**Background**

Players of Welsh and early music want a six-string crwth: a bowed lyre with a shallow soundbox, and a neck that stands between two openings in the frame. Four strings run over a fretless fingerboard and two drones run beside it on the left. The player bows all six together and plucks the drones with the left thumb. Our buyers perform in public and need an instrument that tunes quickly and stays in tune. It is a premium product, made to order, about 40 a year.

We are a small stringed-instrument workshop with routing, turning, drilling, wood bending, gluing and spray finishing. We buy tonewood, strings and fittings, and can send out metalwork, moulding and laser cutting.

**Goals**

- One flat bow stroke sounds all six strings: their tops lie within 0.2 mm of one line where the bow plays.
- Each fingerboard string can be fingered over an octave and a half.
- Strings lie at most 0.6 mm above the fingerboard at the nut, and 2.5 to 4 mm at its far end.
- The player sets any string to within 5 cents by hand, without tools, and it stays there when the hand lets go.
- The player can change strings at home without tools.

**Constraints**

- Tuning from the left: G3, G4, C5, C4, D4, D5.
- Stock ball-end violin and viola strings, 0.25 to 0.8 mm thick, with 3.5 mm balls. Open length 310 to 390 mm.
- The heaviest set pulls 450 N in all, day and night, for years.
- The hand reaches the neck through the frame: each opening is at least 55 mm wide and 150 mm long.
- The instrument, with everything that stands out from it, fits a case of 650 × 250 × 90 mm inside.
- Mass at most 1.4 kg.
- Indoor use at 35 to 65 % relative humidity, without cracks or open joints.

---

**A frame with two holes in it and 450 N across them**

The strings pull 450 N without a break, and they run in front of the wood. The frame is therefore squeezed lengthwise and bent forward at the same time. The openings take most of its width just where that happens.

I start with the width. Two arms of 23.5 mm and a neck 38 mm wide at its foot leave 69 mm on the left and 61 mm on the right in a frame of 215 mm. The neck sits 4 mm right of the middle, because the drones pass over the left opening.

The usual way to build a light box is with bent sides and a separate neck and arms. At the foot of the arms the strings run about 15 mm in front of the face, and the middle of the arm lies 14 mm behind it. That is 450 N × 29 mm, or 13 N m, standing on glue joints for years. I cut box, arms, neck and head from one ash blank instead, two boards glued edge to edge with the grain lengthwise. About four fifths of the blank becomes chips, which a premium instrument at 40 a year can bear.

The arms are weakest near the head, where they are 17 mm thick. The lever there is 15 mm. Leaving the neck out, the two arms see 450 × 15 / 2,185 mm³ = 3.1 MPa in bending and 0.6 MPa in compression. That is low for ash.

The box is 48 mm deep, with sides of 6.5 to 9 mm and a back of about 3.6 to 5 mm. The tail wall is 18 mm thick to hold the end pin.

**Six strings under a flat bow**

An arched bridge, as on a violin, lets the bow pick out single strings. Here that is the fault to avoid, so the bridge top is flat. The strings differ in thickness, so I cut each notch to its own depth, 0.35 to 1.22 mm. All six tops then lie 22 mm above the soundboard, 30 mm up from the bridge. Vees of 60 degrees hold any gauge on both flanks.

The strings bend about 10 degrees over the bridge and press it down with 450 × sin 10° ≈ 78 N; I reckon with 85 N. The soundboard is 3 mm quarter-sawn spruce. With 35 N on one foot, a bare strip 60 mm wide over the 286 mm span would sag about 11 mm. A spruce bar 5 mm wide and 15 mm deep has ten times that strip's stiffness, so one bar goes under each of the two feet. The right bar slants 13 degrees, because a straight one would cross the edge of its sound hole.

The bridge's third support is a long leg that passes through the left sound hole and stands on the back, as a soundpost does. It clears the hole by nearly 6 mm. Bridge and leg are both maple but separate pieces: the bridge needs its grain along the top, over the arches, and the leg needs it lengthwise. They meet in a glued half lap.

The octave lies 171 to 177 mm from the nut, almost at the soundbox. Reaching further means carrying the maple fingerboard over the soundboard. It is 252 mm long and its last 65 mm hang free, 7 mm above the spruce.

**Tuning a wire to five cents**

The plain C5 string is the hardest to set. Five cents is 0.58 % of 62 N, or 0.36 N. On a 0.28 mm steel wire about 430 mm long that is a stretch of 0.013 mm. A friction peg with a 6 mm barrel would have to turn by a quarter of a degree. A geared peg of 8.5 to 1 asks for two degrees, which fingers can do, and its gears lock themselves.

A violin's geared peg carries its string between two seats, which a flat head doesn't offer. I buy the ukulele and lyre type, with the drum on its tip. The drums stand in a recess behind the head, over a 9 mm wall. At 23 mm pitch the 22 mm heads pass each other with 0.9 mm to spare.

Each string must get from its nut to a drum behind the head. For the four fingerboard strings I drill holes that point straight at the drums, at 16 to 26 degrees to the face, so nothing rubs behind the mouth. The drones lie too close to their pegs for that. Their holes lean 30 degrees off square and end in flares of 3 mm radius, which turn the string toward its drum. The D5 hole would be deeper than the 14 diameters we can drill, so it breaks into a small routed bay.

**The tail end**

The strings hook under a 5 mm maple tailpiece. A bought 2 mm aramid cord ties it to the end pin and turns 76 degrees over the saddle, which takes 2 × 450 × sin 38° = 554 N. That would crush the spruce edge, so the saddle stands on the ash rim. Saddle, nuts and end pin are blackened rosewood, which is hard and dense.

**Making and assembling forty a year**

Moulds and dies never pay at this number. The body is routed from the front, then from the back, so every inside corner keeps a cutter's radius. Slanted holes and the pin hole are drilled in a jig. The peg sockets taper 1:30, so 0.025 mm on the diameter moves a peg 0.75 mm in height; they are milled and gauged one by one. Soundboard, bars, fingerboard, bridge, leg and tailpiece are routed flat or from strip. Nuts and saddle are milled in a vise, and the pin is turned.

1. Glue the bars under the soundboard, and the soundboard on the rim.
2. Glue on the fingerboard. Lacquer it with the soundboard and body, with sockets, gluing faces and string seats masked.
3. Draw epoxy filled with graphite through the drone holes and over their flares, and polish it with a cord once it is hard. Glue in nuts, saddle and end pin, and press in the pegs.
4. Glue the leg to the bridge, lower it through its hole, and dress leg or feet until all three stand.
5. Cut the strings to 530 mm from the ball and seal each cut end with a drop of glue, so that no winding comes loose. Lace the cord, put graphite in the nut slots and drone holes, and string up by turns.

**Check against the brief**

- Tops of the strings in one line within 0.2 mm: met as drawn by the notch heights, which are set to 0.01 mm; the cut notches, and how far the strings bed into them, are to be tested under a bow.
- Octave and a half: met. At the board's end the longest string has 101 of 353 mm left, which is more than 21 semitones, where 18 are needed.
- String height, at most 0.6 mm at the nut and 2.5 to 4 mm at the end: met as drawn, 0.35 to 0.45 mm and 2.9 to 3.6 mm. How far the soundboard sags and the frame bends under the pull has still to be worked out, and the bridge's height set to suit.
- Five cents by hand, and holding: to be tested with the bought pegs.
- String change without tools: partly met. Strings are threaded in and tuned by hand, one at a time, since only string pressure holds the bridge. The drum's waist is only 5 mm wide, so the surplus end of a long stock string may have to be cut off. We therefore supply all strings, and a spare set with each instrument, cut to 530 mm from the ball. The way to the drum takes about 446 to 476 mm of that, and the rest makes two to four turns, at most 2.6 mm wide. A string bought elsewhere may still need cutting. For those the need is missed: the drum must get a wider waist, or the buyer be asked whether our cut strings will do.
- Stock strings, 310 to 390 mm: met, 342 to 353 mm, with gauges of 0.25 to 0.8 mm and the notes in the order asked for.
- 450 N for years: to be tested for creep. The stresses worked out so far are low: about 3.7 MPa in the arms, and 26 MPa in the end pin at the wall, roughly a quarter of its strength. Those in the head, across the grain over the right opening and round the peg sockets, have yet to be reckoned.
- Openings 55 × 150 mm: met, at least 61 × 174 mm.
- Case of 650 × 250 × 90 mm: met, 582 × 220 × 75 mm with pin and peg heads.
- Mass, at most 1.4 kg: met by estimate, about 1.1 kg, of which the body is 1.2 million mm³ × 0.68 g/cm³ ≈ 0.8 kg.
- Humidity: to be tested. Body and soundboard have parallel grain, and the saddle has 0.2 mm of play each side.

These weak spots are still open:

- The drums stand 1.5 to 2 mm proud of the back of the head. Laid on a table, the instrument rests on box and head rim with about 0.6 mm under the drums, and a peg that seats 0.75 mm deep uses that up. The head must become deeper, since shorter drums would hold even less string.
- In a hole of bare wood, a dry G4 string may see about 137 N at its drum, near its breaking load, and can snap close to the player's face if the graphite is left out at home. That mustn't happen, so the drone holes and their flares are coated with graphite in epoxy, which stays there when the player forgets. How far the coat lowers the pull isn't known yet: it must be tested with a dry G4 string before release.
- Strings bed into bare wood at the bridge and in the holes of the four fingerboard strings. Unless a wear test clears them, these seats need hard inlays.
- The bridge is fitted by hand, and a side knock of some 30 N on its long leg may break it, so leg and lap must be made stronger. That load is an estimate still to be tested.
- The end pin is glued and can't be swapped easily, so its creep test must come before the first sale.
- The 9 mm wall and the drum height must be checked against the peg supplier's drawing before the first body is cut.

design.py (build123d, millimetres) builds the pieces and their assembly, and ends with product, the parts list, where each made piece names the folder of its shop programs.

FILE: design.py
"""Six-string crwth. Pieces lie face up: x across, y from the tail, z out of the soundboard."""
from math import acos, cos, degrees, radians, sin, tan

from build123d import *


# Body
LENGTH, WIDTH, TAIL_WIDTH, TAIL_R = 570, 215, 220, 30
BOX_LENGTH, FLANK_R = 314, 3000
SHOULDER_Y, SHOULDER_R, CROWN_WIDTH, CROWN_R, OGEE_R = 558, 18.5, 187, 17, 9
FRONT_ROUND = 1.5
DEPTH, HEAD_DEPTH, ARCH, BACK_ROUND = 48, 18, 2, 3
BACK_LINE = [(-10, -DEPTH), (250, -DEPTH), (320, -27), (470, -HEAD_DEPTH), (LENGTH + 10, -HEAD_DEPTH)]
BACK_BLEND = 100
CAVITY_WIDTH, CAVITY_R, TAIL_WALL, FLOOR = 202, 20, 18, -43
RAMP_Y, RAMP_R, RAMP_ANGLE, COVE_R = 235, 80, 70, 6  # the floor sweeps up to the neck

# Windows: each is crowned by arcs, given as (cusp, radius of the arc that leads to it)
WINDOW_X, WINDOW_Y, WINDOW_R = 84, BOX_LENGTH - 0.5, 9
LEFT_SPRING, LEFT_ARCS = 487.5, [((-66.5, 495), 17), ((-45, 504.5), 15), ((-29, 507), 12)]
RIGHT_SPRING, RIGHT_ARCS = 496, [((76, 501), 12)]
NECK_SPRING = 495.5  # where the last arc runs into the neck
CORNER_R = 3.5  # the other inside corners

# Neck and fingerboard
NECK_X, NUT_Y, NUT_WIDTH = 4, 501, 28.5
BOARD_END_Y, BOARD_END_WIDTH, BOARD_STEP_Y = 249, 41, BOX_LENGTH + 0.3
BOARD_TOP_AT_NUT, BOARD_TOP_AT_END, OVERHANG_Z = 5, 15, 7
BOARD_ROUND = 1
BED = 2  # fingerboard and main nut are let in so deep
NECK_AXIS_Z, NECK_R_AT_HEEL, NECK_R_AT_NUT, NECK_FLARE_R = -1.5, 20.5, 15, 20
HEEL_Y, THROAT_Y = 320, 498

# Soundboard and tone bars
TOP_THICK = 3
SOUND_HOLE_D, SOUND_HOLE_PITCH, SOUND_HOLE_Y = 30, 84, 170
BAR_Y, BAR_LENGTH, BAR_THICK, BAR_DEPTH, BAR_END = 150, 240, 5, 15, 4
BARS = ((-7, 0), (28, 13))  # (x, slant): one under each short foot; the right one slants past its sound hole

NUT_THICK, NUT_PITCH = 3.5, 6.5
NUT_TOP, NUT_R, SLOT_ANGLE, SLOT_DEPTH, SLOT_FALL = 5.7, 2, 90, 0.4, 10  # vee slots hold any gauge on both flanks
DRONE_NUT_WIDTH, DRONE_X, DRONE_Y = 6.5, (-36, -23.5), 515.5
DRONE_BED = 5  # depth of a drone nut's mortise
TAIL_X, SADDLE_WIDTH, SADDLE_THICK = -5, 26, 4.5
SADDLE_TOP, SADDLE_R = 3, 3
FIT_R = 1  # corners of the pieces that are let in
GLUE_GAP, SADDLE_PLAY = 0.1, 0.4  # round a nut; beside the saddle, for the spruce to shrink

# Pegs: geared pegs for flat heads, with the drum on the tip; ribbed shank 8.6, taper 1:30
PEG_X, PEG_Y, PEG_PITCH, PEG_POSES = -3, 540, 23, (40, 0, -58, -70, -85, -60)
KNOB_R, KNOB_THICK, KNOB_RIM = 13.5, 13.5, 3  # a lens 22 across
KNOB_Z, STEM_D, COLLAR_D, COLLAR_HEIGHT, PEG_STANDS = 16, 7, 10, 2, 3
SOCKET_D, PEG_TAPER, PEG_PRESS = 8.6, 1 / 30, 0.04  # a housing is pushed down its taper until it is tight
RIBS, RIB_HEIGHT = 12, 0.15  # they bite into the socket and key the housing
SPINDLE_D, SPINDLE_PLAY, DRUM_D, DRUM_LENGTH, DRUM_RIM = 4, 0.06, 8, 10, 0.5
WAIST_D, WAIST_Z, DRUM_HOLE_D, DRUM_HOLE_Z = 6, -13, 1.5, -17
PEG_WALL, RECESS_Y, RECESS_WIDTH = 9, 544, 26  # the drums stand in a recess behind the head
DRUM_Z = -PEG_WALL - 0.5
PEGS = [Vector(PEG_X + (i - 2.5) * PEG_PITCH, PEG_Y) for i in range(6)]

# String holes in the head: the four above the main nut run straight from their mouths to the sides of their drums
HEAD_HOLE_D, MOUTHS = 2, [(-36.5, 529), (-23.5, 529), *[(x, 510.5) for x in (-7, 0, 7, 14)]]
MOUTH_WIDTH, MOUTH_DEPTH = 2.6, 0.8  # a bevel on the rim that the string bears on
HANDS = (1, 1, 1, -1, -1, -1)  # three strings wind each way, as on a violin
BAY_ENDS, BAY_ASIDE, BAY_WIDTH, BAY_Z = (28.5, 34), 1, 6, -6  # the longest hole ends in a bay of the recess, within the drill's reach

# The drones' holes are steep. Behind the head each flares out on a land, which leads its string square to the drum
DRONE_LEAN, DRONE_BEARINGS = 30, (70, 40)  # off square to the face, and so far to the left of the grain
FLARE_R, LAND_D, LAND_BLEND = 3, 9, 8.5  # the lands stand out from the wall of the recess
LEDGE_Z, LEDGE_WIDTH = WAIST_Z, 12  # they are cut down level with the foot of the drum's flank

# Bridge
BRIDGE_AT, BRIDGE_SLANT, BRIDGE_LENGTH, BRIDGE_THICK, BRIDGE_R = (-46.5, 170), -18, 88.5, 7, 3
LEG_WIDTH, FOOT_WIDTH, ARCH_WIDTH = 12, 11, 24
BRIDGE_HEIGHT = 23.5
LAP_WIDTH, LAP_HEIGHT, LAP_DEPTH, LAP_R = 18, 17, 4, 4.5  # the long leg is let into the face toward the tail
NOTCHES = (14, 25.5, 37, 44.5, 65, 72.5)
NOTCH_ANGLE, NOTCH_LAND = 60, 1.4  # a string lies flat in its vee so far each way, then beds into the ends
BOW_AT, BOW_Z = 30, 22  # so far up from the bridge, the tops of all strings lie at this height

# Tailpiece: a triangle whose point is rounded off
TAILPIECE_Y, TAILPIECE_POINT, TAILPIECE_R = 13, (-2, -55), 12
TAILPIECE_LEFT, TAILPIECE_RIGHT, TAILPIECE_CORNER_R, TAILPIECE_ROUND = (-28.5, 116.5), (28.5, 91), 1.2, 1
TAILPIECE_THICK, TAILPIECE_Z, TAILPIECE_TILT = 5, 8, 2  # it hangs in line between bridge and saddle
BALL_HOLE_D, BALL_HOLE_PITCH, BALL_ROW_Y, BALL_ROW_SLANT = 2, 9, 93, -23.5  # for violin ball ends
CORD_D, CORD_HOLE_D, LACING_WIDTH, LACING_LENGTH, LACING_Y = 2, 2.5, 16.5, 20.5, 27.5
KNOT_D, KNOT_SEAT, CORD_LEAN, CORD_BEND = 5, 2.2, 7, 1.2

# End pin
BUTTON_D, PIN_STANDS = 14, 12
PIN_Z, PIN_D, PIN_PLAY, PIN_CHAMFER = -22, 9, 0.08, 0.8
PIN_COLLAR_D, PIN_COLLAR, PIN_WAIST_D, PIN_WAIST, BUTTON_RIM = 12, 2, 9, 3, 2

# Strings, from the left: (diameter, make, newtons at pitch)
STRINGS = {"G3": (0.8, "silver on nylon", 50), "G4": (0.65, "aluminium on nylon", 60), "C5": (0.28, "plain steel", 62),
           "C4": (0.75, "silver on nylon", 60), "D4": (0.7, "silver on nylon", 60), "D5": (0.25, "plain steel", 66)}
GAUGES = [d for d, _, _ in STRINGS.values()]

SILK_D, SILK_LENGTH, STRING_BEND = 1.3, 22, 0.8
SLEEVE_D, SLEEVE_LENGTH, SLEEVES = 1.8, 7, {2: 4.5, 5: 16}  # the plain strings' sleeves, and how far each lies from its hole
PULL, DOWN_FORCE = 450, 85  # newtons: the heaviest set of strings, and its pressure on the bridge
BALL_D, BALL_SEAT, WINDING_Z, WINDING_WIDTH = 3.5, 1.45, -14.5, 2.5

BRIDGE_PLACE = Location(BRIDGE_AT, BRIDGE_SLANT)
TAILPIECE_PLACE = Location((TAIL_X, TAILPIECE_Y, TAILPIECE_Z), (TAILPIECE_TILT, 0, 0))
SLOT_PLACE = Location((0, -NUT_THICK / 2, NUT_TOP - SLOT_DEPTH), (-SLOT_FALL, 0, 0))  # a string bears on the slot's front edge
NUT_SLOTS = [(i - 1.5) * NUT_PITCH for i in range(4)]
BALL_HOLES = [Vector(0, BALL_ROW_Y) + Vector((i - 2.5) * BALL_HOLE_PITCH, 0).rotate(Axis.Z, BALL_ROW_SLANT) for i in range(6)]
CORD_HOLES = [Vector(x * LACING_WIDTH / 2, LACING_Y + y * LACING_LENGTH / 2) for y in (-1, 1) for x in (-1, 1)]
FROM_TAIL, DOWN = (Align.CENTER, Align.MIN), (0, 0, -1)


def neck_half(y):
    """Half the width of neck and fingerboard at y."""
    return (NUT_WIDTH + (BOARD_END_WIDTH - NUT_WIDTH) * (NUT_Y - y) / (NUT_Y - BOARD_END_Y)) / 2


def board_top(y):
    """Height of the fingerboard's playing face at y."""
    return BOARD_TOP_AT_NUT + (BOARD_TOP_AT_END - BOARD_TOP_AT_NUT) * (NUT_Y - y) / (NUT_Y - BOARD_END_Y)


def flare_at(i):
    """The middle of a drone hole's flare, in plan: its rounding runs smoothly into the side that the string bears on."""
    lean, r = radians(DRONE_LEAN), HEAD_HOLE_D / 2
    crest = -LEDGE_Z * tan(lean) + r / cos(lean) + FLARE_R * tan(radians(90 - DRONE_LEAN) / 2)
    return Vector(MOUTHS[i]) + Vector(0, round(crest - FLARE_R - r, 1)).rotate(Axis.Z, DRONE_BEARINGS[i])


def on_drum(i):
    """Where a string runs on to its drum."""
    start, z = (flare_at(i), LEDGE_Z - GAUGES[i]) if i < 2 else (Vector(MOUTHS[i]), WINDING_Z)
    reach, coil = start - PEGS[i], (WAIST_D + GAUGES[i]) / 2 + 0.1
    return PEGS[i] + (reach.normalized() * coil).rotate(Axis.Z, HANDS[i] * degrees(acos(coil / reach.length))) + (0, 0, z)


def head_hole(i):
    """Axis of a string hole, from its mouth toward the drum."""
    if i < 2:
        return Axis(MOUTHS[i], Vector(DOWN).rotate(Axis.X, DRONE_LEAN).rotate(Axis.Z, DRONE_BEARINGS[i]))
    return Axis(MOUTHS[i], on_drum(i) - MOUTHS[i])


def mouth_line(i):
    """Along a slanted hole's mouth, from its middle to its far lip."""
    hole = head_hole(i)
    ahead = Vector(hole.direction.X, hole.direction.Y).normalized()
    return Edge.make_line(hole.position, hole.position + ahead * (HEAD_HOLE_D / 2 / -hole.direction.Z - HEAD_HOLE_D / 4))


def bay_ends():
    """In plan: so far along the last string's hole, and a little aside from the window."""
    hole = head_hole(5)
    return [Vector(p.X, p.Y + BAY_ASIDE) for p in (hole.position + hole.direction * along for along in BAY_ENDS)]


def seat(i, angle):
    """How far a string's middle lies above the root of a vee."""
    return GAUGES[i] / 2 / sin(radians(angle / 2))


def on_nut(i, along):
    """A string's middle, so far along its slot."""
    x, y = (DRONE_X[i], DRONE_Y) if i < 2 else (NECK_X + NUT_SLOTS[i - 2], NUT_Y)
    return (Pos(x, y + NUT_THICK / 2) * SLOT_PLACE * Pos(0, along, seat(i, SLOT_ANGLE))).position


def notch_place(i):
    """The root of a notch in the bridge: each is as deep as brings its string's top level with the others under the bow."""
    nut = on_nut(i, 0)
    length = nut.Y - (BRIDGE_PLACE * Pos(NOTCHES[i], 0)).position.Y
    middle = nut.Z + (BOW_Z - GAUGES[i] / 2 - nut.Z) * length / (length - BOW_AT)
    return Location((NOTCHES[i], 0, round(middle - seat(i, NOTCH_ANGLE), 2)), -BRIDGE_SLANT)


def vee(angle, depth=2):
    """A groove's section, with its root at the origin; it runs along y."""
    half = depth * tan(radians(angle / 2))
    return Face(Wire.make_polygon([(0, 0, 0), (half, 0, depth), (-half, 0, depth)]))


def outline():
    with BuildSketch() as plan:
        with BuildLine():
            Polyline((0, 0), (TAIL_WIDTH / 2, 0), (WIDTH / 2, BOX_LENGTH), (WIDTH / 2, SHOULDER_Y), (0, SHOULDER_Y))
            mirror(about=Plane.YZ)
        make_face()
        for y, radius in ((0, TAIL_R), (BOX_LENGTH, FLANK_R), (SHOULDER_Y, SHOULDER_R)):
            fillet([v for v in plan.vertices() if abs(v.Y - y) < 0.01 and abs(v.X) > 1], radius)
        with Locations((0, LENGTH - 2 * CROWN_R)):
            RectangleRounded(CROWN_WIDTH, 4 * CROWN_R, CROWN_R)
        fillet(plan.vertices().filter_by_position(Axis.Y, SHOULDER_Y - 2, SHOULDER_Y), OGEE_R)
    return plan.face()


def window(side):
    """The left (-1) or right (1) window."""
    spring, arcs = (LEFT_SPRING, LEFT_ARCS) if side < 0 else (RIGHT_SPRING, RIGHT_ARCS)
    heel, nut = [(NECK_X + side * neck_half(y), y) for y in (WINDOW_Y, NECK_SPRING)]
    foot, top = (side * WINDOW_X, WINDOW_Y), (side * WINDOW_X, spring)
    with BuildSketch() as plan:
        with BuildLine():
            Polyline(nut, heel, foot, top)
            start = top
            for cusp, radius in arcs:
                RadiusArc(start, cusp, -side * radius)
                start = cusp
            TangentArc(nut, start, tangent=Vector(nut) - heel)
        make_face()
        for corner, radius in ((foot, WINDOW_R), (heel, CORNER_R), (top, CORNER_R)):
            fillet(plan.vertices().sort_by_distance((*corner, 0))[0], radius)
    return plan.face()


def back_line():
    """The middle of the back, from tail to head."""
    with BuildLine(Plane.YZ) as line:
        FilletPolyline(*BACK_LINE, radius=BACK_BLEND)
    return line.wire()


def back_arch():
    """The back across the tail."""
    with BuildLine(Plane.XZ.offset(-BACK_LINE[0][0])) as line:
        SagittaArc((-TAIL_WIDTH / 2 - 10, ARCH - DEPTH), (TAIL_WIDTH / 2 + 10, ARCH - DEPTH), -ARCH)
    return line.edge()


def neck_waste():
    """What is carved away round the neck, as (radius, y) about the neck's axis."""
    outer = NECK_R_AT_HEEL + NECK_FLARE_R + 1
    with BuildSketch() as waste:
        Polygon((NECK_R_AT_HEEL, HEEL_Y), (outer, HEEL_Y), (outer, THROAT_Y), (NECK_R_AT_NUT, THROAT_Y), align=None)
        fillet(waste.vertices().sort_by(Axis.X)[:2], NECK_FLARE_R)
    return waste.face()


def floor_line():
    """The cavity's floor from the tail wall up the ramp, as (y, z)."""
    with BuildLine() as line:
        flat = Line((TAIL_WALL, FLOOR), (RAMP_Y, FLOOR))
        JernArc(flat @ 1, flat % 1, RAMP_R, RAMP_ANGLE)
    return line.wire()


def cavity():
    with BuildPart() as room:
        with BuildSketch(Plane.YZ):
            with BuildLine():
                floor = floor_line()
                add(floor)
                Polyline(floor @ 1, (TAIL_WALL, (floor @ 1).Y), floor @ 0)
            make_face()
        extrude(amount=CAVITY_WIDTH / 2, both=True)
        fillet(room.edges().filter_by(Axis.Z), CAVITY_R)
        fillet(room.faces().sort_by(Axis.Z)[0].edges().filter_by(Axis.Y), COVE_R)
    return room.part


def mortises():
    """For the main nut and the two drone nuts, as (outline, depth)."""
    nuts = [(NECK_X, NUT_Y, NUT_WIDTH, BED), *((x, DRONE_Y, DRONE_NUT_WIDTH, DRONE_BED) for x in DRONE_X)]
    found = []
    for x, y, width, depth in nuts:
        with BuildSketch() as plan, Locations((x, y + NUT_THICK / 2)):
            RectangleRounded(width + 2 * GLUE_GAP, NUT_THICK + 2 * GLUE_GAP, FIT_R + GLUE_GAP)
        found.append((plan.face(), depth))
    return found


def recess():
    with BuildSketch() as plan:
        with Locations((PEG_X, RECESS_Y)):
            SlotCenterToCenter(5 * PEG_PITCH, RECESS_WIDTH)
        with Locations(flare_at(0), flare_at(1)):
            Circle(LAND_D / 2, mode=Mode.SUBTRACT)
        offset(amount=-LAND_BLEND)  # in and out again, which blends the lands into the wall
        offset(amount=LAND_BLEND)
    return plan.face()


def flare():
    """Half the section of a flare, from the ledge into the hole."""
    crest = HEAD_HOLE_D / 2 + FLARE_R
    with BuildSketch(Plane.XZ) as half:
        Rectangle(crest, FLARE_R, align=Align.MIN)
        with Locations((crest, FLARE_R)):
            Circle(FLARE_R, mode=Mode.SUBTRACT)
    return half.sketch


def make_body():
    """Box, arms, neck and head, with the grain lengthwise."""
    with BuildPart() as body:  # the blank is two boards glued edge to edge, drawn as one
        with BuildSketch():
            add(outline())
            add([window(-1), window(1)], mode=Mode.SUBTRACT)
        extrude(amount=-DEPTH - 1)
        arch = back_arch()
        with BuildLine() as section:
            add(arch)
            Polyline(arch @ 0, arch @ 0 + (0, 0, DEPTH + 5), arch @ 1 + (0, 0, DEPTH + 5), arch @ 1)
        sweep(Face(section.wire()), back_line(), mode=Mode.INTERSECT)  # the arched back
        walls = body.faces().filter_by(lambda f: abs(f.normal_at().Z) < 0.01)
        fillet([e for e in walls.edges() if e.bounding_box().max.Z < -1], BACK_ROUND)
        fillet(body.faces().sort_by(Axis.Z)[-1].edges(), FRONT_ROUND)
        revolve(Pos(NECK_X, 0, NECK_AXIS_Z) * neck_waste(), Axis((NECK_X, 0, NECK_AXIS_Z), (0, 1, 0)), 180, mode=Mode.SUBTRACT)
        add(cavity(), mode=Mode.SUBTRACT)
        with BuildSketch():  # the rebate for the soundboard
            Rectangle(TAIL_WIDTH + 10, 2 * BOX_LENGTH)
        extrude(amount=-TOP_THICK, mode=Mode.SUBTRACT)
        with BuildSketch(), Locations((NECK_X, WINDOW_Y)):  # the bed for the fingerboard
            Rectangle(BOARD_END_WIDTH + 2 * CORNER_R, NUT_Y - WINDOW_Y, align=FROM_TAIL)
        extrude(amount=-BED, mode=Mode.SUBTRACT)
        for mortise, depth in mortises():
            extrude(mortise, depth, DOWN, mode=Mode.SUBTRACT)
        extrude(Pos(0, 0, -PEG_WALL) * recess(), HEAD_DEPTH, DOWN, mode=Mode.SUBTRACT)
        flares = [flare_at(0), flare_at(1)]
        for (start, end), width, z in ((flares, LEDGE_WIDTH, LEDGE_Z), (bay_ends(), BAY_WIDTH, BAY_Z)):
            with BuildSketch(Plane.XY.offset(z)):
                SlotCenterPoint((start + end) / 2, end, width)
            extrude(amount=-HEAD_DEPTH, mode=Mode.SUBTRACT)
        for at in flares:
            revolve(Pos(at.X, at.Y, LEDGE_Z) * flare(), Axis(at, DOWN), mode=Mode.SUBTRACT)
        with Locations(*PEGS):
            Cone((SOCKET_D - DEPTH * PEG_TAPER) / 2, SOCKET_D / 2, DEPTH, align=(Align.CENTER, Align.CENTER, Align.MAX), mode=Mode.SUBTRACT)
        for i in range(6):
            with Locations(head_hole(i).location):
                Cylinder(HEAD_HOLE_D / 2, 2 * (on_drum(i) - MOUTHS[i]).length, mode=Mode.SUBTRACT)
        with BuildSketch():  # the drones' mouths are round, the others long
            with Locations(*MOUTHS[:2]):
                Circle(MOUTH_WIDTH / 2)
            for line in map(mouth_line, range(2, 6)):
                SlotCenterPoint(line @ 0.5, line @ 1, MOUTH_WIDTH)
        extrude(amount=-MOUTH_DEPTH, taper=45, mode=Mode.SUBTRACT)
        with Locations(Plane.XZ * Pos(TAIL_X, PIN_Z)):
            Hole(PIN_D / 2, TAIL_WALL + 1)
    return body.part


def soundboard_outline():
    with BuildSketch() as plan:
        add(outline())
        Rectangle(TAIL_WIDTH + 10, BOX_LENGTH, align=FROM_TAIL, mode=Mode.INTERSECT)
    return plan.face()


def saddle_notch():
    with BuildSketch() as plan, Locations((TAIL_X, 0)):
        RectangleRounded(SADDLE_WIDTH + SADDLE_PLAY, 2 * SADDLE_THICK, FIT_R + GLUE_GAP)
    return plan.face()


def make_soundboard():
    """Quarter-sawn spruce, with the grain lengthwise."""
    with BuildPart() as board:  # the blank is two book-matched halves, drawn as one
        extrude(soundboard_outline(), TOP_THICK, DOWN)
        fillet(board.faces().sort_by(Axis.Z)[-1].edges().sort_by(Axis.Y)[:-1], FRONT_ROUND)
        extrude(saddle_notch(), TOP_THICK, DOWN, mode=Mode.SUBTRACT)
        with Locations((0, SOUND_HOLE_Y)), GridLocations(SOUND_HOLE_PITCH, 0, 2, 1):
            Hole(SOUND_HOLE_D / 2)
    return board.part


def make_tone_bar():
    """Lies on its side; the straight edge is glued to the soundboard."""
    half = BAR_LENGTH / 2
    with BuildPart() as bar:
        with BuildSketch():
            with BuildLine():
                Polyline((-half, BAR_END), (-half, 0), (half, 0), (half, BAR_END))
                ThreePointArc((half, BAR_END), (0, BAR_DEPTH), (-half, BAR_END))
            make_face()
        extrude(amount=BAR_THICK)
    return bar.part


def fingerboard_outline():
    with BuildSketch() as plan:
        Polygon(*[(side * neck_half(y), y) for side, y in ((-1, BOARD_END_Y), (1, BOARD_END_Y), (1, NUT_Y), (-1, NUT_Y))], align=None)
    return plan.face()


def make_fingerboard():
    with BuildPart() as board:
        with BuildSketch(Plane.YZ):
            Polygon((BOARD_END_Y, BOARD_TOP_AT_END), (BOARD_END_Y, OVERHANG_Z), (BOARD_STEP_Y, OVERHANG_Z), (BOARD_STEP_Y, -BED),
                    (NUT_Y, -BED), (NUT_Y, BOARD_TOP_AT_NUT), align=None)
        extrude(amount=BOARD_END_WIDTH, both=True)
        extrude(fingerboard_outline(), 2 * BOARD_TOP_AT_END, both=True, mode=Mode.INTERSECT)
        fillet(board.faces().sort_by(Axis.Z)[-1].edges().sort_by(SortBy.LENGTH)[-2:], BOARD_ROUND)
    return board.part

def make_nut(width=NUT_WIDTH, slots=NUT_SLOTS, bed=BED):
    with BuildPart() as nut:
        with Locations((0, 0, (NUT_TOP - bed) / 2)):
            Box(width, NUT_THICK, NUT_TOP + bed)
        fillet(nut.faces().sort_by(Axis.Z)[-1].edges().sort_by(Axis.Y)[-1], NUT_R)
        with BuildSketch():
            RectangleRounded(width, NUT_THICK, FIT_R)
        extrude(amount=2 * NUT_TOP, both=True, mode=Mode.INTERSECT)
        for x in slots:
            extrude(Pos(x, 0) * SLOT_PLACE * vee(SLOT_ANGLE), 2 * NUT_THICK, both=True, mode=Mode.SUBTRACT)
    return nut.part


def make_drone_nut():
    return make_nut(DRONE_NUT_WIDTH, [0], DRONE_BED)


def make_saddle():
    with BuildPart() as saddle:
        with BuildSketch(Plane.XY.offset(-TOP_THICK)) as plan:
            Rectangle(SADDLE_WIDTH, SADDLE_THICK, align=FROM_TAIL)
            fillet(plan.vertices().group_by(Axis.Y)[-1], FIT_R)
        extrude(amount=TOP_THICK + SADDLE_TOP)
        fillet(saddle.faces().sort_by(Axis.Z)[-1].edges().sort_by(Axis.Y)[0], SADDLE_R)
    return saddle.part

def bridge_outline():
    """The bridge's face, as (along, height): two arches between the stub for the long leg and two feet."""
    with BuildSketch() as face:
        Rectangle(BRIDGE_LENGTH, BRIDGE_HEIGHT, align=Align.MIN)
        with Locations(*[(LEG_WIDTH + ARCH_WIDTH / 2 + i * (ARCH_WIDTH + FOOT_WIDTH), 0) for i in range(2)]):
            Circle(ARCH_WIDTH / 2, mode=Mode.SUBTRACT)
    return face.face()


def lap(gap=0):
    """Where the long leg laps the bridge's face."""
    with BuildSketch() as plan:
        RectangleRounded(2 * (LAP_WIDTH + gap), 2 * (LAP_HEIGHT + gap), LAP_R + gap)
    return plan.face()


def make_bridge():
    """The grain runs along the top, over the arches."""
    with BuildPart() as bridge:
        extrude(Plane.XZ * bridge_outline(), BRIDGE_THICK / 2, both=True)
        fillet(bridge.faces().sort_by(Axis.Z)[-1].edges(), BRIDGE_R)
        extrude(Plane.XZ.offset(BRIDGE_THICK / 2) * lap(GLUE_GAP), LAP_DEPTH, (0, 1, 0), mode=Mode.SUBTRACT)
        for i in range(6):
            extrude(notch_place(i) * vee(NOTCH_ANGLE), BRIDGE_THICK, both=True, mode=Mode.SUBTRACT)
    return bridge.part


def leg_outline():
    with BuildSketch() as face:
        add(bridge_outline())
        add(lap(), mode=Mode.INTERSECT)
        Rectangle(LEG_WIDTH, -FLOOR, align=(Align.MIN, Align.MAX))
    return face.face()


def make_bridge_leg():
    """The soundpost, which stands on the back. The grain runs down it."""
    with BuildPart() as leg:
        extrude(Plane.XZ * leg_outline(), BRIDGE_THICK / 2, both=True)
        with Locations((0, LAP_DEPTH - BRIDGE_THICK / 2)):
            Box(LAP_WIDTH, BRIDGE_THICK, LAP_HEIGHT, align=Align.MIN, mode=Mode.SUBTRACT)
    return leg.part


def tailpiece_outline():
    with BuildSketch() as plan:
        Polygon(TAILPIECE_POINT, TAILPIECE_RIGHT, TAILPIECE_LEFT, align=None)
        fillet(plan.vertices().sort_by(Axis.Y)[1:], TAILPIECE_CORNER_R)
        fillet(plan.vertices().sort_by(Axis.Y)[0], TAILPIECE_R)
    return plan.face()


def make_tailpiece():
    with BuildPart() as tailpiece:
        extrude(tailpiece_outline(), TAILPIECE_THICK)
        fillet(tailpiece.faces().sort_by(Axis.Z)[-1].edges(), TAILPIECE_ROUND)
        with Locations(*BALL_HOLES):
            Hole(BALL_HOLE_D / 2)
        with Locations(*CORD_HOLES):
            Hole(CORD_HOLE_D / 2)
    return tailpiece.part


def make_end_pin():
    """Stands on its collar; the shank points down."""
    shank, waist, button = (PIN_D - PIN_PLAY) / 2, PIN_COLLAR + PIN_WAIST, BUTTON_D / 2
    with BuildPart() as pin:
        with BuildSketch(Plane.XZ):
            with BuildLine():
                Polyline((0, PIN_STANDS), (0, -TAIL_WALL), (shank - PIN_CHAMFER, -TAIL_WALL), (shank, PIN_CHAMFER - TAIL_WALL), (shank, 0),
                         (PIN_COLLAR_D / 2, 0), (PIN_COLLAR_D / 2, PIN_COLLAR), (PIN_WAIST_D / 2, PIN_COLLAR), (PIN_WAIST_D / 2, waist),
                         (button, waist), (button, waist + BUTTON_RIM))
                TangentArc((0, PIN_STANDS), (button, waist + BUTTON_RIM), tangent=(1, 0))
            make_face()
        revolve(axis=Axis.Z)
    return pin.part


def make_peg_housing():
    """The fixed part of a bought peg, wedged in its socket."""
    with BuildPart() as housing:
        for z in (PEG_STANDS, DRUM_Z):
            radius = (SOCKET_D + PEG_PRESS + z * PEG_TAPER) / 2
            with BuildSketch(Plane.XY.offset(z)):
                Circle(radius)
                with PolarLocations(radius, RIBS, 180 / RIBS):
                    RegularPolygon(RIB_HEIGHT, 4)
        loft(ruled=True)
        Hole((SPINDLE_D + SPINDLE_PLAY) / 2)
    return housing.part


def make_tuning_peg():
    """The turning part of a bought peg: head, collar, spindle and a waisted drum, whose flank the string's turns lie against."""
    stem, collar, spindle, rim, waist = [d / 2 for d in (STEM_D, COLLAR_D, SPINDLE_D, DRUM_D, WAIST_D)]
    neck, tip, flank = PEG_STANDS + COLLAR_HEIGHT, DRUM_Z - DRUM_LENGTH, rim - waist
    with BuildPart() as peg:  # the self-locking 8.5:1 gears between head and drum are left out
        with BuildSketch(Plane.XY.offset(KNOB_Z)) as lens:
            for side, mode in ((1, Mode.ADD), (-1, Mode.INTERSECT)):
                with Locations((0, side * (KNOB_R - KNOB_THICK / 2))):
                    Circle(KNOB_R, mode=mode)
            split(bisect_by=Plane.YZ)
            fillet(lens.vertices().sort_by(Axis.X)[-1], KNOB_RIM)
        revolve(axis=Axis((0, 0, KNOB_Z), (0, 1, 0)))
        with BuildSketch(Plane.XZ):
            Polygon((0, KNOB_Z), (0, tip), (rim, tip), (rim, tip + DRUM_RIM), (waist, tip + DRUM_RIM + flank), (waist, WAIST_Z),
                    (rim, WAIST_Z + flank), (rim, DRUM_Z), (spindle, DRUM_Z), (spindle, PEG_STANDS), (collar, PEG_STANDS),
                    (collar, neck), (stem, neck), (stem, KNOB_Z), align=None)
        revolve(axis=Axis.Z)
        with Locations((0, 0, DRUM_HOLE_Z)):
            Cylinder(DRUM_HOLE_D / 2, DRUM_D + 1, rotation=(0, 90, 0), mode=Mode.SUBTRACT)
    return peg.part


def strand(points, d, bend):
    """A round string or cord through the points."""
    with BuildPart() as line:
        with BuildLine() as path:
            FilletPolyline(*points, radius=bend)
        with BuildSketch(Plane(points[0], z_dir=points[1] - points[0])):
            Circle(d / 2)
        sweep(path=path.wire())
    return line.part


def on_tailpiece(point, z):
    return (TAILPIECE_PLACE * Pos(point.X, point.Y, z)).position


def make_string(i):
    """From the ball under the tailpiece, over bridge and nut and through the head to the winding on the drum."""
    d = GAUGES[i]
    ball, eye = on_tailpiece(BALL_HOLES[i], -BALL_SEAT), on_tailpiece(BALL_HOLES[i], TAILPIECE_THICK + SILK_D / 2)
    notch = (BRIDGE_PLACE * notch_place(i) * Pos(0, 0, seat(i, NOTCH_ANGLE))).position
    hole, nut = head_hole(i), on_nut(i, NUT_THICK)
    aside = hole.direction.cross(nut - hole.position).cross(hole.direction).normalized() * (HEAD_HOLE_D - d) / 2
    rim = hole.position + aside - hole.direction * (aside.Z / hole.direction.Z)  # the side of the mouth that it is drawn against
    path = [ball, eye, notch - (0, NOTCH_LAND, 0), notch + (0, NOTCH_LAND, 0), on_nut(i, 0), nut, rim, on_drum(i)]
    bends = [STRING_BEND] * (len(path) - 2)
    if i < 2:  # a drone turns toward its drum over the flare
        wrap, middle = FLARE_R + d / 2, flare_at(i) + (0, 0, LEDGE_Z - d / 2)
        crest = middle + (on_drum(i) - middle).normalized() * (HEAD_HOLE_D / 2 + FLARE_R)
        path.insert(-1, crest + (middle - crest).normalized() * wrap * tan(radians(90 - DRONE_LEAN) / 2))
        bends.append(wrap)
    onward = (path[2] - eye).normalized()
    with BuildPart() as string:
        add(strand(path, d, bends))
        add(strand([ball, eye, eye + onward * SILK_LENGTH], SILK_D, STRING_BEND))
        if i in SLEEVES:
            with BuildSketch(Plane(eye + onward * SLEEVES[i], z_dir=onward)):
                Circle(SLEEVE_D / 2)
            extrude(amount=SLEEVE_LENGTH)
        with Locations(ball):
            Sphere(BALL_D / 2)
        with BuildSketch(Plane.XY.offset(on_drum(i).Z + d)), Locations(PEGS[i]):  # the turns on the drum, drawn as a ring
            Circle(WAIST_D / 2 + d + 0.2)
            Circle(WAIST_D / 2, mode=Mode.SUBTRACT)
        extrude(amount=-WINDING_WIDTH)
    return string.part


def make_tail_cord():
    """From a knot, across the tailpiece, over the saddle, round the end pin and back to a second knot."""
    r = CORD_D / 2
    loop, over, wrap = PIN_WAIST_D / 2 + r, TAILPIECE_THICK + r, SADDLE_R + r
    corner = wrap * cos(radians(45)) / cos(radians(45 - CORD_LEAN))  # where the two runs that touch the saddle meet
    cross = on_tailpiece(Vector(0, LACING_Y), over + CORD_D + 0.1)
    left, right = [[on_tailpiece(high, -KNOT_SEAT), on_tailpiece(high, over), on_tailpiece(low, over), on_tailpiece(low, -r),
                    Vector(TAIL_X + side * loop, SADDLE_R - corner, SADDLE_TOP - SADDLE_R + corner),
                    Vector(TAIL_X + side * loop, -PIN_COLLAR - PIN_WAIST / 2 - r / 2, PIN_Z - loop)]
                   for side, low, high in ((-1, CORD_HOLES[0], CORD_HOLES[3]), (1, CORD_HOLES[1], CORD_HOLES[2]))]
    right.insert(2, cross)  # one stroke of the cross rides over the other
    bends = [CORD_BEND] * 3 + [wrap, loop - 0.1, loop - 0.1, wrap] + [CORD_BEND] * 4
    with BuildPart() as cord:
        add(strand(left + right[::-1], CORD_D, bends))
        with Locations(left[0], right[0]):
            Sphere(KNOT_D / 2)
    return cord.part


if __name__ == "__main__":
    upright = Location((0, 0, PIN_STANDS), (90, 0, 0))
    peg_places = [upright * Location(at, pose) for at, pose in zip(PEGS, PEG_POSES)]
    bar, drone_nut, housing, peg = make_tone_bar(), make_drone_nut(), make_peg_housing(), make_tuning_peg()
    on_edge = Plane((BAR_THICK / 2, 0, -TOP_THICK), x_dir=(0, 1, 0), z_dir=(-1, 0, 0)).location
    assembly = Compound(children=[
        upright * make_body(),  # Body-1
        upright * make_soundboard(),  # Soundboard-1
        *[upright * Location((x, BAR_Y), slant) * on_edge * bar for x, slant in BARS],  # Tone bar
        upright * Pos(NECK_X, 0) * make_fingerboard(),  # Fingerboard-1
        upright * Pos(NECK_X, NUT_Y + NUT_THICK / 2) * make_nut(),  # Nut-1
        *[upright * Pos(x, DRONE_Y + NUT_THICK / 2) * drone_nut for x in DRONE_X],  # Drone nut
        upright * Pos(TAIL_X, 0) * make_saddle(),  # Saddle-1
        upright * Location((TAIL_X, 0, PIN_Z), (90, 0, 0)) * make_end_pin(),  # End pin-1
        upright * BRIDGE_PLACE * make_bridge(),  # Bridge-1
        upright * BRIDGE_PLACE * make_bridge_leg(),  # Bridge leg-1
        upright * TAILPIECE_PLACE * make_tailpiece(),  # Tailpiece-1
        upright * make_tail_cord(),  # Tail cord-1
        *[place * housing for place in peg_places],  # Peg housing
        *[place * peg for place in peg_places],  # Tuning peg
        upright * make_string(0),  # G3 string-1
        upright * make_string(1),  # G4 string-1
        upright * make_string(2),  # C5 string-1
        upright * make_string(3),  # C4 string-1
        upright * make_string(4),  # D4 string-1
        upright * make_string(5),  # D5 string-1
    ])

    six, front, below = range(1, 7), [0, -1, 0], [0, 0, -1]
    strings = [f"{note} string-1" for note in STRINGS]
    geared_peg = {"bought": "geared peg for flat heads (ukulele and lyre type), drum on the tip, ribbed shank 8.6 mm, taper 1:30, self-locking 8.5:1",
                  "material": "PA6-GF30", "finish": "black plastic"}
    product = {
        "name": "Six-string crwth (bowed lyre)",
        "yearly": 40,
        "stands": False,
        # Soundboard and fingerboard are lacquered with the body once they are glued on, not one by one.
        # The drones' holes and flares are coated with graphite in epoxy, too thin to draw
        "pieces": {
            "Body": {"folder": "body", "material": "ash", "finish": "ash"},
            "Soundboard": {"folder": "soundboard", "material": "spruce", "finish": "spruce"},
            "Tone bar": {"folder": "tone_bar", "material": "spruce", "finish": "spruce"},
            "Fingerboard": {"folder": "fingerboard", "material": "maple", "finish": "maple"},
            "Nut": {"folder": "nut", "material": "rosewood", "finish": "black paint"},
            "Drone nut": {"folder": "drone_nut", "material": "rosewood", "finish": "black paint"},
            "Saddle": {"folder": "saddle", "material": "rosewood", "finish": "black paint"},
            "End pin": {"folder": "end_pin", "material": "rosewood", "finish": "black paint"},
            "Bridge": {"folder": "bridge", "material": "maple", "finish": "maple"},
            "Bridge leg": {"folder": "bridge_leg", "material": "maple", "finish": "maple"},
            "Tailpiece": {"folder": "tailpiece", "material": "maple", "finish": "maple"},
            "Tail cord": {"bought": "braided aramid tail cord 2 mm", "material": "cord", "finish": "black fabric", "grams": 1},
            "Peg housing": {**geared_peg, "grams": 2},
            "Tuning peg": {**geared_peg, "grams": 6},
            **{f"{note} string": {"bought": f"ball-end string of viola length, {make}, {d} mm, {pull} N at {note}",
                                  "material": "spring steel", "finish": "steel", "flexible": True, "grams": 1} for note, (d, make, pull) in STRINGS.items()},
        },
        "bodies": {"frame": ["Body-1"], **{f"peg {i}": [f"Tuning peg-{i}"] for i in six}},
        # No join is listed for the bridge, which the taut strings press on soundboard and back,
        # nor for the strings, which hang between their ball ends and their drums
        "joins": [
            *[[piece, "Body-1", "glue"] for piece in ("Soundboard-1", "Fingerboard-1", "Nut-1", "Drone nut-1", "Drone nut-2", "Saddle-1", "End pin-1")],
            *[[f"Tone bar-{i}", "Soundboard-1", "glue"] for i in (1, 2)],
            ["Bridge leg-1", "Bridge-1", "glue"],
            *[[f"Peg housing-{i}", "Body-1", "press"] for i in six],
            ["Tail cord-1", "End pin-1", "tie"],  # no knot: the strings' pull keeps the loop in the pin's waist
            ["Tail cord-1", "Tailpiece-1", "tie"],
        ],
        "joints": [{"name": f"tune {i}", "type": "hinge", "on": "frame", "moves": f"peg {i}", "at": place.position, "axis": front,
                    "holds_by": [f"Tuning peg-{i}", f"Peg housing-{i}"]} for i, place in zip(six, peg_places)],
        # The end of each string is locked through the hole in its drum, and turns with it.
        "cables": [{"d": d, "finish": "steel", "through": [[f"peg {i}", (place * Pos(x, 0, DRUM_HOLE_Z)).position, Plane(place).x_dir] for x in (-WAIST_D / 2 - d, WAIST_D / 2 + d)]}
                   for i, d, place in zip(six, GAUGES, peg_places)],
        "order": [
            {"put": ["Body-1"]},
            {"group": "belly", "steps": [{"put": ["Soundboard-1"]}, {"put": ["Tone bar-1", "Tone bar-2"], "from": [0, 1, 0], "travel": 20}]},
            {"put": ["@belly"], "from": front, "travel": 40},
            {"put": ["Fingerboard-1"], "from": front, "travel": 20},
            {"put": ["Nut-1", "Drone nut-1", "Drone nut-2", "Saddle-1"], "from": front, "travel": 20},
            {"put": ["End pin-1"], "from": below, "travel": 30},
            *[{"put": [f"Peg housing-{i}", f"Tuning peg-{i}"], "from": front, "travel": 50} for i in six],
            {"group": "bridge", "steps": [{"put": ["Bridge-1"]}, {"put": ["Bridge leg-1"], "from": [0, 1, 0], "travel": 25}]},
            # Bridge and tailpiece are steadied by hand until the first strings are taut.
            {"put": ["@bridge"], "from": front, "travel": 70},
            {"put": ["Tailpiece-1"], "from": front, "travel": 30},
            {"put": ["Tail cord-1"], "in_place": "tied"},
            *[{"put": [string], "in_place": "threaded"} for string in strings],
        ],
        "show": [{"move": {f"tune {i}": -hand * turn}, "seconds": 0.5} for i, hand in zip(six, HANDS) for turn in (180, 0)],
        # The sockets are gauged: on a 1:30 taper this band seats each peg within 0.75 of its height.
        "tolerances": {"Body": {"features": [{"at": at + ((SOCKET_D - PEG_WALL / 2 * PEG_TAPER) / 2, 0, -PEG_WALL / 2), "size": [-0.025, 0.025]} for at in PEGS]}},
        "spec": {
            "size": [TAIL_WIDTH, None, LENGTH + PIN_STANDS],
            "loads": [{"on": "End pin-1", "newtons": PULL, "way": front},
                      {"on": "Body-1", "newtons": PULL, "way": below, "at": (upright * Pos(NECK_X, MOUTHS[-1][1])).position},
                      {"on": "Saddle-1", "newtons": round(2 * PULL * sin(radians(45 - CORD_LEAN))), "way": [0, 1, 1]},
                      {"on": "Bridge-1", "newtons": DOWN_FORCE, "way": [0, 1, 0]}],
        },
    }
